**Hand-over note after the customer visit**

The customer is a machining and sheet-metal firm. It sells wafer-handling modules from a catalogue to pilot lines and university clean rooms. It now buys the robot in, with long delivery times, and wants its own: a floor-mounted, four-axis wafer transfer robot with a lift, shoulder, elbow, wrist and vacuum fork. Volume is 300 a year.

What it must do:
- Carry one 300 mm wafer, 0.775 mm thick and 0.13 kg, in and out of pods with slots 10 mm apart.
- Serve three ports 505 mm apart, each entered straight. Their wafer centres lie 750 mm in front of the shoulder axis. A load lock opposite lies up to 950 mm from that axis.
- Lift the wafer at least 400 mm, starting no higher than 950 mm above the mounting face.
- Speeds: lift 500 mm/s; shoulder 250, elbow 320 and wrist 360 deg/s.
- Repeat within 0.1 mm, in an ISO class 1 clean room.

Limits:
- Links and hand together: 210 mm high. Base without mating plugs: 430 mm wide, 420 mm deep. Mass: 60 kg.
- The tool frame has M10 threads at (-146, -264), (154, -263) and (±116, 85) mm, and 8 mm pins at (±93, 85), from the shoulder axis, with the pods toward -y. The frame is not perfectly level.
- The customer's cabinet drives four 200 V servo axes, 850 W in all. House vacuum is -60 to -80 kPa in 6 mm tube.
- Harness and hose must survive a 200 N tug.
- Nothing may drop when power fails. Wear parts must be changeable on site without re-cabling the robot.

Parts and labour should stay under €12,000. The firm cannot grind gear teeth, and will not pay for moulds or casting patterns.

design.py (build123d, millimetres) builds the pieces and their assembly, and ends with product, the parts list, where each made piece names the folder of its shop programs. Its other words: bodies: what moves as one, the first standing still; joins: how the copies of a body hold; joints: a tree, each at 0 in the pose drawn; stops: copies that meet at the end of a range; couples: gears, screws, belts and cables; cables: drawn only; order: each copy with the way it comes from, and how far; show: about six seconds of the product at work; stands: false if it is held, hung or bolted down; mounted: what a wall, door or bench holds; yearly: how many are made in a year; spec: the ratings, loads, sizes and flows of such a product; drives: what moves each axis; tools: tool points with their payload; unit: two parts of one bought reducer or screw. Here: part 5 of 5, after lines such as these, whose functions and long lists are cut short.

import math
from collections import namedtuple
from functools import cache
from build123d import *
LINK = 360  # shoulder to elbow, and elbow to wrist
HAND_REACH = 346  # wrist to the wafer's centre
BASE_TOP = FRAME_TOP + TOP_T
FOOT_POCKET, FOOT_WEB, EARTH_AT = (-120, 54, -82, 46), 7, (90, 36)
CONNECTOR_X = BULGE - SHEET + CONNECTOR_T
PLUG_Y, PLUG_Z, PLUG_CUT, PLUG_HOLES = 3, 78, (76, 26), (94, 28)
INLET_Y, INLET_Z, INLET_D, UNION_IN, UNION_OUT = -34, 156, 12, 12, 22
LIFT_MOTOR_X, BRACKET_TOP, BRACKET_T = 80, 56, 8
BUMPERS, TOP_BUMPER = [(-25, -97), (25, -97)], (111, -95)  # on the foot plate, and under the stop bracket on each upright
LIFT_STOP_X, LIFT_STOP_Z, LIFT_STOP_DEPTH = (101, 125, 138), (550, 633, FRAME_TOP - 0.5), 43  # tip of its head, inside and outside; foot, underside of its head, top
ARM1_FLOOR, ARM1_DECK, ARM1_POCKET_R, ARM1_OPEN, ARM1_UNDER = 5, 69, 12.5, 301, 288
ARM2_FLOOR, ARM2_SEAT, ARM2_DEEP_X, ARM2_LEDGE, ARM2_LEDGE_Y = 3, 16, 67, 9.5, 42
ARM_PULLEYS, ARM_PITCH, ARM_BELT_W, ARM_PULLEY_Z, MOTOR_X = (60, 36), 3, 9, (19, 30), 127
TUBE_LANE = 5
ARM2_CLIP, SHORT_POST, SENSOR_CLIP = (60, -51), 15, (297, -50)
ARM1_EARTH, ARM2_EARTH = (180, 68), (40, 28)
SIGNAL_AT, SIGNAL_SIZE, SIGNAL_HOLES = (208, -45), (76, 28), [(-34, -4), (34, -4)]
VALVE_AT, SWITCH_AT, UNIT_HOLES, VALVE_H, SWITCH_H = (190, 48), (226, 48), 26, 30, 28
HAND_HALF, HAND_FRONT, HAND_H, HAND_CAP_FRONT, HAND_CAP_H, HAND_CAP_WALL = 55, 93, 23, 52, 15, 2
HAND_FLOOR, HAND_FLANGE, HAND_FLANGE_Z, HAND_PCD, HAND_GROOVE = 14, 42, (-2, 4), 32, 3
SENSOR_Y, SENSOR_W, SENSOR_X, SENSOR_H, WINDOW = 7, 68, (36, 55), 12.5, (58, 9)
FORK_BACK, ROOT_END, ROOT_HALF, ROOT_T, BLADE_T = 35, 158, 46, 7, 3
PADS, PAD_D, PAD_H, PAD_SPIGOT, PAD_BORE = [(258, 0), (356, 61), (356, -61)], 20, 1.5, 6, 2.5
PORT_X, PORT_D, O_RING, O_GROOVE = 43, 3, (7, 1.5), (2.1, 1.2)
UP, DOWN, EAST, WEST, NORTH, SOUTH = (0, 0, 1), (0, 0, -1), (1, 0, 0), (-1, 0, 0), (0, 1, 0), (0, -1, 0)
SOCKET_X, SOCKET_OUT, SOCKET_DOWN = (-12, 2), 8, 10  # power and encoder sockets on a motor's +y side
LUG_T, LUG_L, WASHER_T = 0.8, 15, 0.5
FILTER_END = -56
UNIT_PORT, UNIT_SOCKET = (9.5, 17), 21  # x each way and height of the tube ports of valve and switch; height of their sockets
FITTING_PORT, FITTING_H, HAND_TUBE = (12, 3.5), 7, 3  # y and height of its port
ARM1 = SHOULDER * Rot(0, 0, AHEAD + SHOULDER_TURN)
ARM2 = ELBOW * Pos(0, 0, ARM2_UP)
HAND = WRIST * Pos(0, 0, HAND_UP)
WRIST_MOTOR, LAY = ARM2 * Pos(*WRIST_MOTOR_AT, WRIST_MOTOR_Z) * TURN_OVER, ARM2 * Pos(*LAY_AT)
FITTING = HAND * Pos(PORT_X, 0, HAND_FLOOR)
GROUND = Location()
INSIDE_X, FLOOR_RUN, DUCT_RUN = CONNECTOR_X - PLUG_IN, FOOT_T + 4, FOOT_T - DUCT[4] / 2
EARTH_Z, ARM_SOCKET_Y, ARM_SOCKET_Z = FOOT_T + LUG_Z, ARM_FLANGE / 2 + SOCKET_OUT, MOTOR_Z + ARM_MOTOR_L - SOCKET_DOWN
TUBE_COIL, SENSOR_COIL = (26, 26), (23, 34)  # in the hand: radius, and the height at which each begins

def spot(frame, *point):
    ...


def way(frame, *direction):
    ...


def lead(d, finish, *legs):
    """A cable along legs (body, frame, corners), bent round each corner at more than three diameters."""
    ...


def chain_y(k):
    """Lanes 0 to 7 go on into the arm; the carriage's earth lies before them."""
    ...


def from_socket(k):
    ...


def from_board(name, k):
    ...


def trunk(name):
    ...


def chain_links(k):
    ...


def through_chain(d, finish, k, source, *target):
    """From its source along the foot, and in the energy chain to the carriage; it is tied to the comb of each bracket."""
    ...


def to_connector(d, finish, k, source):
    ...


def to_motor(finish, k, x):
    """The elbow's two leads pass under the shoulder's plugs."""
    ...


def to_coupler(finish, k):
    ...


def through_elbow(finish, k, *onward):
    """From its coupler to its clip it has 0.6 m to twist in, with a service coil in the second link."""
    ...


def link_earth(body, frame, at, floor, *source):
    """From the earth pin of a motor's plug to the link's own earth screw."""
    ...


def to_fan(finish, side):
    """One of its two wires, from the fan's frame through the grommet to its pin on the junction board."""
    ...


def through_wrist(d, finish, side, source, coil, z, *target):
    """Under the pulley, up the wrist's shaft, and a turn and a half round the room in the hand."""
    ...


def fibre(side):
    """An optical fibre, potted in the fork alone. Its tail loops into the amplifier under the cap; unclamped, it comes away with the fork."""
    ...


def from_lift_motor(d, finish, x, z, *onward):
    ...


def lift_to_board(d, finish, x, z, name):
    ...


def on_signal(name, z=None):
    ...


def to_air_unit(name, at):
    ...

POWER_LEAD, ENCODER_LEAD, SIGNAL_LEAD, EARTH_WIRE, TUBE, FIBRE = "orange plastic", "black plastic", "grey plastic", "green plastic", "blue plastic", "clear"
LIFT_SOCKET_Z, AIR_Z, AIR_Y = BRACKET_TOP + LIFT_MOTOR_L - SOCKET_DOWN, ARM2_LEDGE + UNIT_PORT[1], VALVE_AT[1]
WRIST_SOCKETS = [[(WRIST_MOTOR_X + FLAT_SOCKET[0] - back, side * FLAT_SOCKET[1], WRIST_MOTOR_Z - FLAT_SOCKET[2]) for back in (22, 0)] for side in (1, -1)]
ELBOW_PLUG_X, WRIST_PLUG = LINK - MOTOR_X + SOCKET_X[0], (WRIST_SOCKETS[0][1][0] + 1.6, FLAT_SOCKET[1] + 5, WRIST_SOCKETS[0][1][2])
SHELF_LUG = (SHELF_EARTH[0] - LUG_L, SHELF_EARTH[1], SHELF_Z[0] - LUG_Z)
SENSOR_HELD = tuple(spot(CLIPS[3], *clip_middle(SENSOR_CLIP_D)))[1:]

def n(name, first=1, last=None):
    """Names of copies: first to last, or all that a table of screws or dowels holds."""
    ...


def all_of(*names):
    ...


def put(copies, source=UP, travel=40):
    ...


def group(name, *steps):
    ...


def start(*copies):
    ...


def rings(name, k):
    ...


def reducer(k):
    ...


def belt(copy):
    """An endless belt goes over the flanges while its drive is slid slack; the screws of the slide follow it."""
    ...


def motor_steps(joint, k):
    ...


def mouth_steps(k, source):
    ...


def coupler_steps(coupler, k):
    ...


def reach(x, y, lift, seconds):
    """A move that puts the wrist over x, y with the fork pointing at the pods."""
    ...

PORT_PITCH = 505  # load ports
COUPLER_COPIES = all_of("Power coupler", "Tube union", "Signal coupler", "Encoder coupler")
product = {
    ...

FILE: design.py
    # Rated: at most the motor's torque through its gearing, at 90% for screw and belts and 55% for a sealed reducer with its belt. Peak: the controller's limit.
    "drives": [
        {"joint": "lift", "by": ["Lift motor-1", "Lift rotor-1"], "rated": 700, "peak": 1500, "speed": 500, "brake": True},
        {"joint": "shoulder", "by": ["Shoulder motor-1", "Shoulder rotor-1"], "rated": 21, "peak": 45, "speed": 250, "brake": False},
        {"joint": "elbow", "by": ["Elbow motor-1", "Elbow rotor-1"], "rated": 16, "peak": 30, "speed": 320, "brake": False},
        {"joint": "wrist", "by": ["Wrist motor-1", "Wrist rotor-1"], "rated": 3, "peak": 4.5, "speed": 360, "brake": False},
    ],
    "tools": [{"on": "Fork-1", "at": list(spot(HAND, HAND_REACH, 0, BLADE_T + PAD_H)), "payload_kg": 0.13}],
    # The cabinet holds the mains fuses, the four servo amplifiers and the two-channel stop circuit. Each amplifier guards its motor against overload by a current limit and a thermal trip.
    # A stop is of category 1: the amplifiers brake all axes, the lift is held until its brake has closed, and then the motor rails are cut; the vacuum stays on. Without power, each amplifier shorts its motor as a dynamic brake.
    # Motor rails, 200 V three-phase from the amplifiers, by socket and arm connector and the orange leads: lift 2.8 A (8.5 peak), shoulder 2 A (3.2), elbow 2 A (2.2), wrist 0.5 A (0.8).
    # 24 V 1 A from the cabinet, by the trunk to the junction board's fuse: fan 0.13 A; on by the grey arm lead to the signal board: valve 0.04 A, pressure switch 0.02 A, mapping sensor 0.04 A.
    # Brake rail, 24 V 0.3 A from the cabinet's brake relay, by a pair of its own in the trunk; a 33 V clamp on the junction board lets the brake close in 20 ms.
    # 5 V 0.5 A from the junction board's converter (0.12 A of the 24 V) to the four encoders (black leads); each has a screened pair of its own to its amplifier, by the second trunk.
    # A 3.6 V lithium cell on the board keeps their turn counts for more than a year without power; after its loss, or a change of belt or motor, each axis is mastered on its gauge pin.
    # No two sockets of a board are alike: the encoders have JST PH of 6 to 9 ways, trunk and arm JST XH, the brake JST VH. The wrist's leads and the arm lead part again at the couplers in the first link.
    # Protective earth, 2.5 mm2, from the socket by green wires to the earth screws of foot plate and column shelf; each orange lead carries its motor's earth, and a green wire goes on from it to a screw in each link.
    # The screens of arm lead and sensor lead earth the mapping sensor's case, and through it the hand.
    # The valve's command, the pressure switch and the mapping sensor reach the cabinet's I/O by signal board, arm lead, junction board and trunk; the sensor's two fibres run to the prongs' tips.
    "cables": [
        trunk("trunk"),
        trunk("encoders"),
        from_lift_motor(5, POWER_LEAD, SOCKET_X[0], LIFT_SOCKET_Z, (LIFT_MOTOR_X + SOCKET_X[0], -67, DUCT_RUN), (120, -61, PLUG_Z + 6), (120, -18, PLUG_Z + 6), (INSIDE_X, -18, PLUG_Z + 6)),
        lift_to_board(4, ENCODER_LEAD, SOCKET_X[1], LIFT_SOCKET_Z, "lift"),
        lift_to_board(3, SIGNAL_LEAD, sum(SOCKET_X) / 2, LIFT_SOCKET_Z - 3 * SOCKET_DOWN, "brake"),
        lead(3, EARTH_WIRE, ("base", GROUND, [(INSIDE_X, EARTH_AT[1], PLUG_Z), (125, EARTH_AT[1], PLUG_Z), (125, EARTH_AT[1], EARTH_Z), (EARTH_AT[0] + LUG_L, EARTH_AT[1], EARTH_Z)])),
        through_chain(3, EARTH_WIRE, -1, from_socket(-1), (SHELF_LUG[0] - 14, *SHELF_LUG[1:]), SHELF_LUG),
        *(chain_links(k) for k in (-1, 0, 1)),
        to_fan("yellow plastic", 1),
        to_fan("black plastic", -1),
        *(to_connector(4, POWER_LEAD, k, from_socket(k)) for k in (0, 2, 4)),
        *(to_connector(4, ENCODER_LEAD, k, from_board(name, k)) for k, name in ((1, "shoulder"), (3, "elbow"), (7, "wrist"))),
        to_connector(4, TUBE, TUBE_LANE, [(CONNECTOR_X + FILTER_END, INLET_Y, INLET_Z), (84, INLET_Y, INLET_Z), (84, chain_y(TUBE_LANE), 63), (55, chain_y(TUBE_LANE), 63)]),
        to_connector(4, SIGNAL_LEAD, 6, from_board("arm", 6)),
        to_motor(POWER_LEAD, 0, MOTOR_X + SOCKET_X[0]),
        to_motor(ENCODER_LEAD, 1, MOTOR_X + SOCKET_X[1]),
        to_motor(POWER_LEAD, 2, ELBOW_PLUG_X),
        to_motor(ENCODER_LEAD, 3, LINK - MOTOR_X + SOCKET_X[1]),
        *(to_coupler(finish, k) for k, finish in enumerate((POWER_LEAD, TUBE, SIGNAL_LEAD, ENCODER_LEAD), 4)),
        through_elbow(POWER_LEAD, 4, *WRIST_SOCKETS[0]),
        through_elbow(TUBE, TUBE_LANE, (100, AIR_Y, AIR_Z), (VALVE_AT[0] - UNIT_PORT[0], AIR_Y, AIR_Z)),
        through_elbow(SIGNAL_LEAD, 6, (100, SIGNAL_AT[1], 38), on_signal("base", 38), on_signal("base")),
        through_elbow(ENCODER_LEAD, 7, *WRIST_SOCKETS[1]),
        link_earth("first link", ARM1, ARM1_EARTH, ARM1_FLOOR, (ELBOW_PLUG_X, ARM_SOCKET_Y - 4, ARM_SOCKET_Z - 5), (ELBOW_PLUG_X, ARM_SOCKET_Y - 4, 48), (ARM1_EARTH[0] + LUG_L + 18, ARM1_EARTH[1], 34)),
        link_earth("second link", ARM2, ARM2_EARTH, ARM2_SEAT, WRIST_PLUG, (WRIST_PLUG[0], ARM2_EARTH[1], WRIST_PLUG[2])),
        to_air_unit("valve", VALVE_AT),
        to_air_unit("switch", SWITCH_AT),
        lead(4, TUBE, ("second link", ARM2, [(VALVE_AT[0] + UNIT_PORT[0], AIR_Y, AIR_Z), (SWITCH_AT[0] - UNIT_PORT[0], AIR_Y, AIR_Z)])),
        through_wrist(HAND_TUBE, TUBE, 1, [(SWITCH_AT[0] + UNIT_PORT[0], AIR_Y, AIR_Z), (290, AIR_Y, AIR_Z), (314, 38, 10)], TUBE_COIL, HAND_FLOOR + FITTING_PORT[1], (PORT_X, TUBE_COIL[0]), (PORT_X, FITTING_PORT[0])),
        through_wrist(2.5, SIGNAL_LEAD, -1, [on_signal("sensor"), on_signal("sensor", 32), (272, SENSOR_HELD[0], 32), (SENSOR_CLIP[0] - 10, *SENSOR_HELD), (SENSOR_CLIP[0] + 15, *SENSOR_HELD)],
                      SENSOR_COIL, HAND_H + SENSOR_H / 2, (SENSOR_X[0], -SENSOR_COIL[0])),
        fibre(1),
        fibre(-1),
    ],
    "order": [
        start("Foot plate-1"),
        put(n("Levelling screw", 1, 4), DOWN),
        put(n("Pedestal dowel")),
        group("front panel", start("Front panel-1"), put(n("Clinch nut", 18, 19), DOWN, 10)),
        put("@front panel"),
        {"put": n("Flange screw", 1, 2), "path": [[0, 0, 12], [0, 120, 0]]},
        *(step for k in (1, 2) for step in (group(f"upright {k}", start(f"Upright-{k}"), put(n("Foot dowel", 2 * k - 1, 2 * k), DOWN), put(n("Bracket dowel", 2 * k - 1, 2 * k), NORTH)), put(f"@upright {k}"))),
        put(n("Foot screw"), DOWN),
        put(n("Rail", 1, 2), NORTH),
        put(n("Rail screw"), NORTH),
        put(["Guide block-1", "Guide block-3"], UP, 370),
        put(["Guide block-2", "Guide block-4"], UP, 300),
        put(n("Bumper", 1, 2) + ["Clamp strip-1"]),
        put(n("Strip screw")),
        group("ball screw", start("Ball screw-1", "Ball nut-1"), put("Nut bracket-1", UP, 300), put(n("Nut screw"), DOWN), put(["Support housing-1", "Support sleeve-1"], DOWN, 70), put("Screw locknut-1", DOWN),
              put("Screw key-1", SOUTH, 10), put("Screw pedestal-1", DOWN, 60), put(n("Support screw")), put("Screw pulley-1", DOWN), put("Set screw-1", WEST, 30), put("End washer-1", DOWN), put("End screw-1", DOWN)),
        put("@ball screw"),
        {"put": n("Pedestal screw"), "path": [[0, 0, 100], [0, 320, 0]]},
        group("lift motor", start("Lift motor-1", "Lift rotor-1"), put("Lift key-1", EAST, 10), put("Motor pulley-1", DOWN), put("Set screw-2", SOUTH, 15), put("End washer-2", DOWN), put("End screw-2", DOWN),
              put("Motor bracket-1", DOWN, 60), put(n("Lift motor screw"), UP, 150)),
        put("@lift motor", UP, BASE_TOP),
        belt("Lift belt-1"),
        put(n("Bracket screw"), UP, BASE_TOP),
        group("carriage", start("Carriage-1"), put("Column shelf-1", NORTH), put(n("Shelf screw"), SOUTH), put("Arm connector-1", DOWN, 70), put(n("Connector screw"), DOWN, 60),
              put("Column dowel-1"), put("Toothed washer-2", DOWN), put("Earth terminal-2", DOWN), put("Earth screw-2", DOWN)),
        put("@carriage", NORTH),
        put(n("Guide screw") + n("Nut bracket screw"), NORTH),
        *(step for k in (1, 2) for step in (group(f"stop bracket {k}", start(f"Stop bracket-{k}"), put(f"Bumper-{k + 2}", DOWN)), put(f"@stop bracket {k}", NORTH))),
        put(n("Stop screw"), NORTH, 60),
        group("column", start("Column-1"), put("Column dowel-2")),
        put("@column"),
        put(n("Column screw"), DOWN, 60),
        put("Loop anchor-1", WEST),
        put(n("Anchor screw"), WEST),
        put("Chain trough-1", EAST, 10),
        put(["Chain fixed end-1", "Chain moving end-1"], UP, 340),
        {"put": n("Chain screw", 1, 4), "path": [[22, 0, 0], [0, 150, 0]]},
        {"put": n("Chain screw", 5, 8), "path": [[-22, 0, 0], [0, 150, 0]]},
        put("Toothed washer-1"),
        put("Earth terminal-1"),
        put("Earth screw-1"),
        group("connectors", start("Connector panel-1"), put(n("Clinch nut", 11, 14), WEST, 10), put("Harness socket-1", EAST), put(n("Socket screw"), EAST),
              put("Vacuum inlet-1", EAST), put("Inlet nut-1", WEST), put("Vacuum filter-1", WEST)),
        put("@connectors", EAST, 90),
        put(n("Gusset screw")),
        put(n("Skirt screw", 6, 8), EAST),
        put(n("Junction spacer", 1, 4)),
        put("Junction board-1"),
        put(n("Board screw", 1, 4)),
        group("top plate", start("Top plate-1"), put("Cover block-1", DOWN), put(n("Block top screw"))),
        put(n("Top dowel")),
        put("@top plate"),
        put(n("Top screw") + n("Panel screw") + n("Eye plug", 1, 2)),
        put(rings("Top bearing", 1)),
        put("Screw cap-1"),
        put(n("Cap screw")),
        put(n("Cover spacer", 1, 4) + n("Cover lug", 1, 2), WEST),
        put(n("Lug screw"), WEST),
        group("left cover", start("Left cover-1"), put(n("Clinch nut", 15, 17), NORTH, 10)),
        put("@left cover", WEST),
        put(n("Side screw", 5, 8), WEST),
        put("Corner guard-1", SOUTH),
        put("Right cover-1", EAST, 120),
        put(n("Front screw"), SOUTH),
        put(n("Side screw", 1, 4), EAST),
        put(n("Flange screw", 3, 4)),
        group("rear cover", start("Rear cover-1"), put(n("Clinch nut", 1, 6), DOWN, 10), put(n("Clinch nut", 7, 10), EAST, 10), put("Grommet-1", WEST, 10),
              put("Fan-1", WEST), put("Fan guard-1", WEST), put(n("Fan screw"), WEST)),
        put("@rear cover", NORTH, 200),
        put(n("Skirt screw", 1, 2), WEST),
        put(n("Skirt screw", 3, 5), NORTH),
        put("Column plate-1", UP, 280),
        put(n("Plate screw")),
        group("neck", start("Neck-1"), put("Shoulder stop pin-1", DOWN), put("Neck dowel-1")),
        group("shoulder reducer", reducer(1), put("@neck", DOWN, 50)),
        group("column head", start("Column head-1"), put(n("Shoulder buffer", 1, 2) + ["Liner dowel-1"], UP, 50), put("Shoulder stop-1", UP, 50), put("Cable liner-1", UP, 50),
              put("@shoulder reducer", UP, 90), put(n("Shoulder screw"), DOWN)),
        put("@column head", UP, 60),
        put(n("Head screw")),
        group("elbow reducer", reducer(2), put("Reducer pulley-2", DOWN), put(n("Pulley screw", 7, 12), DOWN)),
        group("first link", start("First link-1"), put("Elbow stop pin-1"), put("@elbow reducer", DOWN, 110), put(n("Case screw"), DOWN, 90)),
        put("@first link", UP, 60),
        put(n("Neck screw"), UP, 110),
        put("Reducer pulley-1", UP, 90),
        put(n("Pulley screw", 1, 6), UP, 90),
        *mouth_steps(1, UP),
        *motor_steps("shoulder", 1),
        *motor_steps("elbow", 2),
        put(n("Clip post", 1, 2) + ["Toothed washer-3"], UP, 80),
        put(n("Cable clip", 1, 2) + ["Earth terminal-3"], UP, 80),
        *(step for k, coupler in enumerate(COUPLER_COPIES, 1) for step in coupler_steps(coupler, k)),
        put(n("Clip screw", 1, 2) + ["Clip screw-5", "Link earth screw-1"], UP, 80),
        put("Cable liner-2", UP, 100),
        group("elbow ring", start("Elbow ring-1"), put("Liner dowel-2", DOWN), put(n("Elbow buffer", 1, 2) + ["Ring dowel-1"]), put("Elbow stop-1")),
        put("@elbow ring"),
        put("Second link-1"),
        put(n("Elbow screw"), UP, 70),
        *mouth_steps(2, DOWN),
        put(rings("Wrist bearing", 1)),
        put(rings("Wrist bearing", 2)),
        put(n("Wrist buffer", 1, 2)),
        put("Wrist stop-1"),
        put("Wrist clamp-1"),
        put(n("Wrist clamp screw")),
        put("Wrist shaft-1", UP, 50),
        put("Wrist liner-1", UP, 50),
        put("Wrist spacer-1", DOWN),
        {"put": ["Key-1"], "path": [way(HAND, 4, 0, 0), [0, 0, -40]]},
        put(n("Signal spacer", 1, 2) + ["Vacuum valve-1", "Pressure switch-1"]),
        put("Signal board-1"),
        put(n("Board screw", 5, 6) + n("Unit screw")),
        group("layshaft base", start("Layshaft base-1"), put(n("Bridge dowel"))),
        put("@layshaft base", UP, 50),
        group("layshaft", start("Layshaft-1"), put("Small pulley-1", DOWN), put(rings("Lay bearing", 1), DOWN), put(rings("Bridge bearing", 1)), put("Layshaft bridge-1"), put("Large pulley-1")),
        put("@layshaft", UP, 50),
        put("Wrist pulley-1", DOWN),
        belt("Wrist belt-1"),  # layshaft and wrist pulley are still loose, and are set into its loop
        put("Wrist locknut-1", DOWN),
        put(n("Bridge screw") + n("Ledge screw", 1, 4), UP, 50),
        group("wrist motor", start("Wrist motor-1", "Wrist rotor-1"), put("Fast pulley-1"), put("Wrist set screw-1", way(WRIST_MOTOR, *SOUTH), 8), put("Motor saddle-1"), put(n("Wrist motor screw"), DOWN)),
        put("@wrist motor", UP, 50),
        belt("Fast belt-1"),
        put(n("Ledge screw", 5, 8), UP, 50),
        put(["Short clip post-1", "Toothed washer-4"]),
        put(["Cable clip-3", "Sensor clip-1", "Earth terminal-4"]),
        put(n("Clip screw", 3, 4) + ["Link earth screw-2"]),
        put(["Elbow cover-1", "Wrist cover-1"], DOWN),
        put(n("Service screw"), DOWN),
        {"put": ["First gasket-1"], "path": [[0, 0, 3], way(ARM1, -120, 0, 0)]},
        {"put": ["First lid-1"], "path": [[0, 0, 3], way(ARM1, -120, 0, 0)]},
        {"put": ["Second gasket-1"], "path": [[0, 0, 3], way(ARM2, -120, 0, 0)]},
        {"put": ["Second lid-1"], "path": [[0, 0, 3], way(ARM2, -120, 0, 0)]},
        put(all_of("Lid screw", "Small lid screw"), UP, 10),
        group("fork", start("Fork-1"), put(["Channel cover-1"] + n("Fibre head", 1, 2), DOWN), put(n("Pad", 1, 3) + ["O-ring-1"])),
        group("hand", start("Wrist block-1"), put(n("Hand dowel"), DOWN), put("Wrist stop pin-1"), put(["Vacuum fitting-1", "Banjo-1"]), put("@fork", DOWN), put(n("Fork screw")),
              put(["Mapping sensor-1", "Sensor window-1"]), put(n("Sensor screw")), put("Sensor seal-1"), put("Face plate-1", way(HAND, 1, 0, 0)), put(n("Face screw"), way(HAND, 1, 0, 0))),
        put("@hand"),
        put(n("Hand screw")),
        put("Wrist cap-1"),
        put(n("Wrist cap screw")),
    ],
    "show": [reach(0, -170, -220, 1.2), reach(0, -300, -220, 0.3), reach(0, -430, -220, 0.3), reach(0, -430, -208, 0.3), reach(0, -300, -208, 0.3), reach(0, -170, -208, 0.3),
             reach(PORT_PITCH, -100, 190, 1.2), reach(PORT_PITCH, -270, 190, 0.3), reach(PORT_PITCH, -430, 190, 0.3), reach(PORT_PITCH, -430, 178, 0.3), reach(PORT_PITCH, -270, 178, 0.3), reach(PORT_PITCH, -100, 178, 0.3),
             {"move": {"lift": 0, "shoulder": 0, "elbow": 0, "wrist": 0}, "seconds": 1.4}],
    "stands": False,
    "mounted": ["Foot plate-1"],
    "spec": {"grams": 47000, "volts": 200, "watts": 850,
             "loads": [{"on": copy, "newtons": 200, "way": list(EAST)} for copy in ("Vacuum inlet-1", "Harness socket-1")]  # a tug on hose or harness
             + [{"on": "Stop bracket-1", "newtons": 3700, "way": list(UP), "at": [*TOP_BUMPER, LIFT_STOP_Z[1]]}],  # the lift overruns
             "flows": [{"of": "air", "bar": 0.8, "in": list(spot(HAND, *PADS[0], BLADE_T)), "out": list(spot(FITTING, 0, FITTING_PORT[0] - 2, FITTING_PORT[1])), "bore": 1}]},  # the grip's vacuum: 0.8 bar below the room, not above it
}
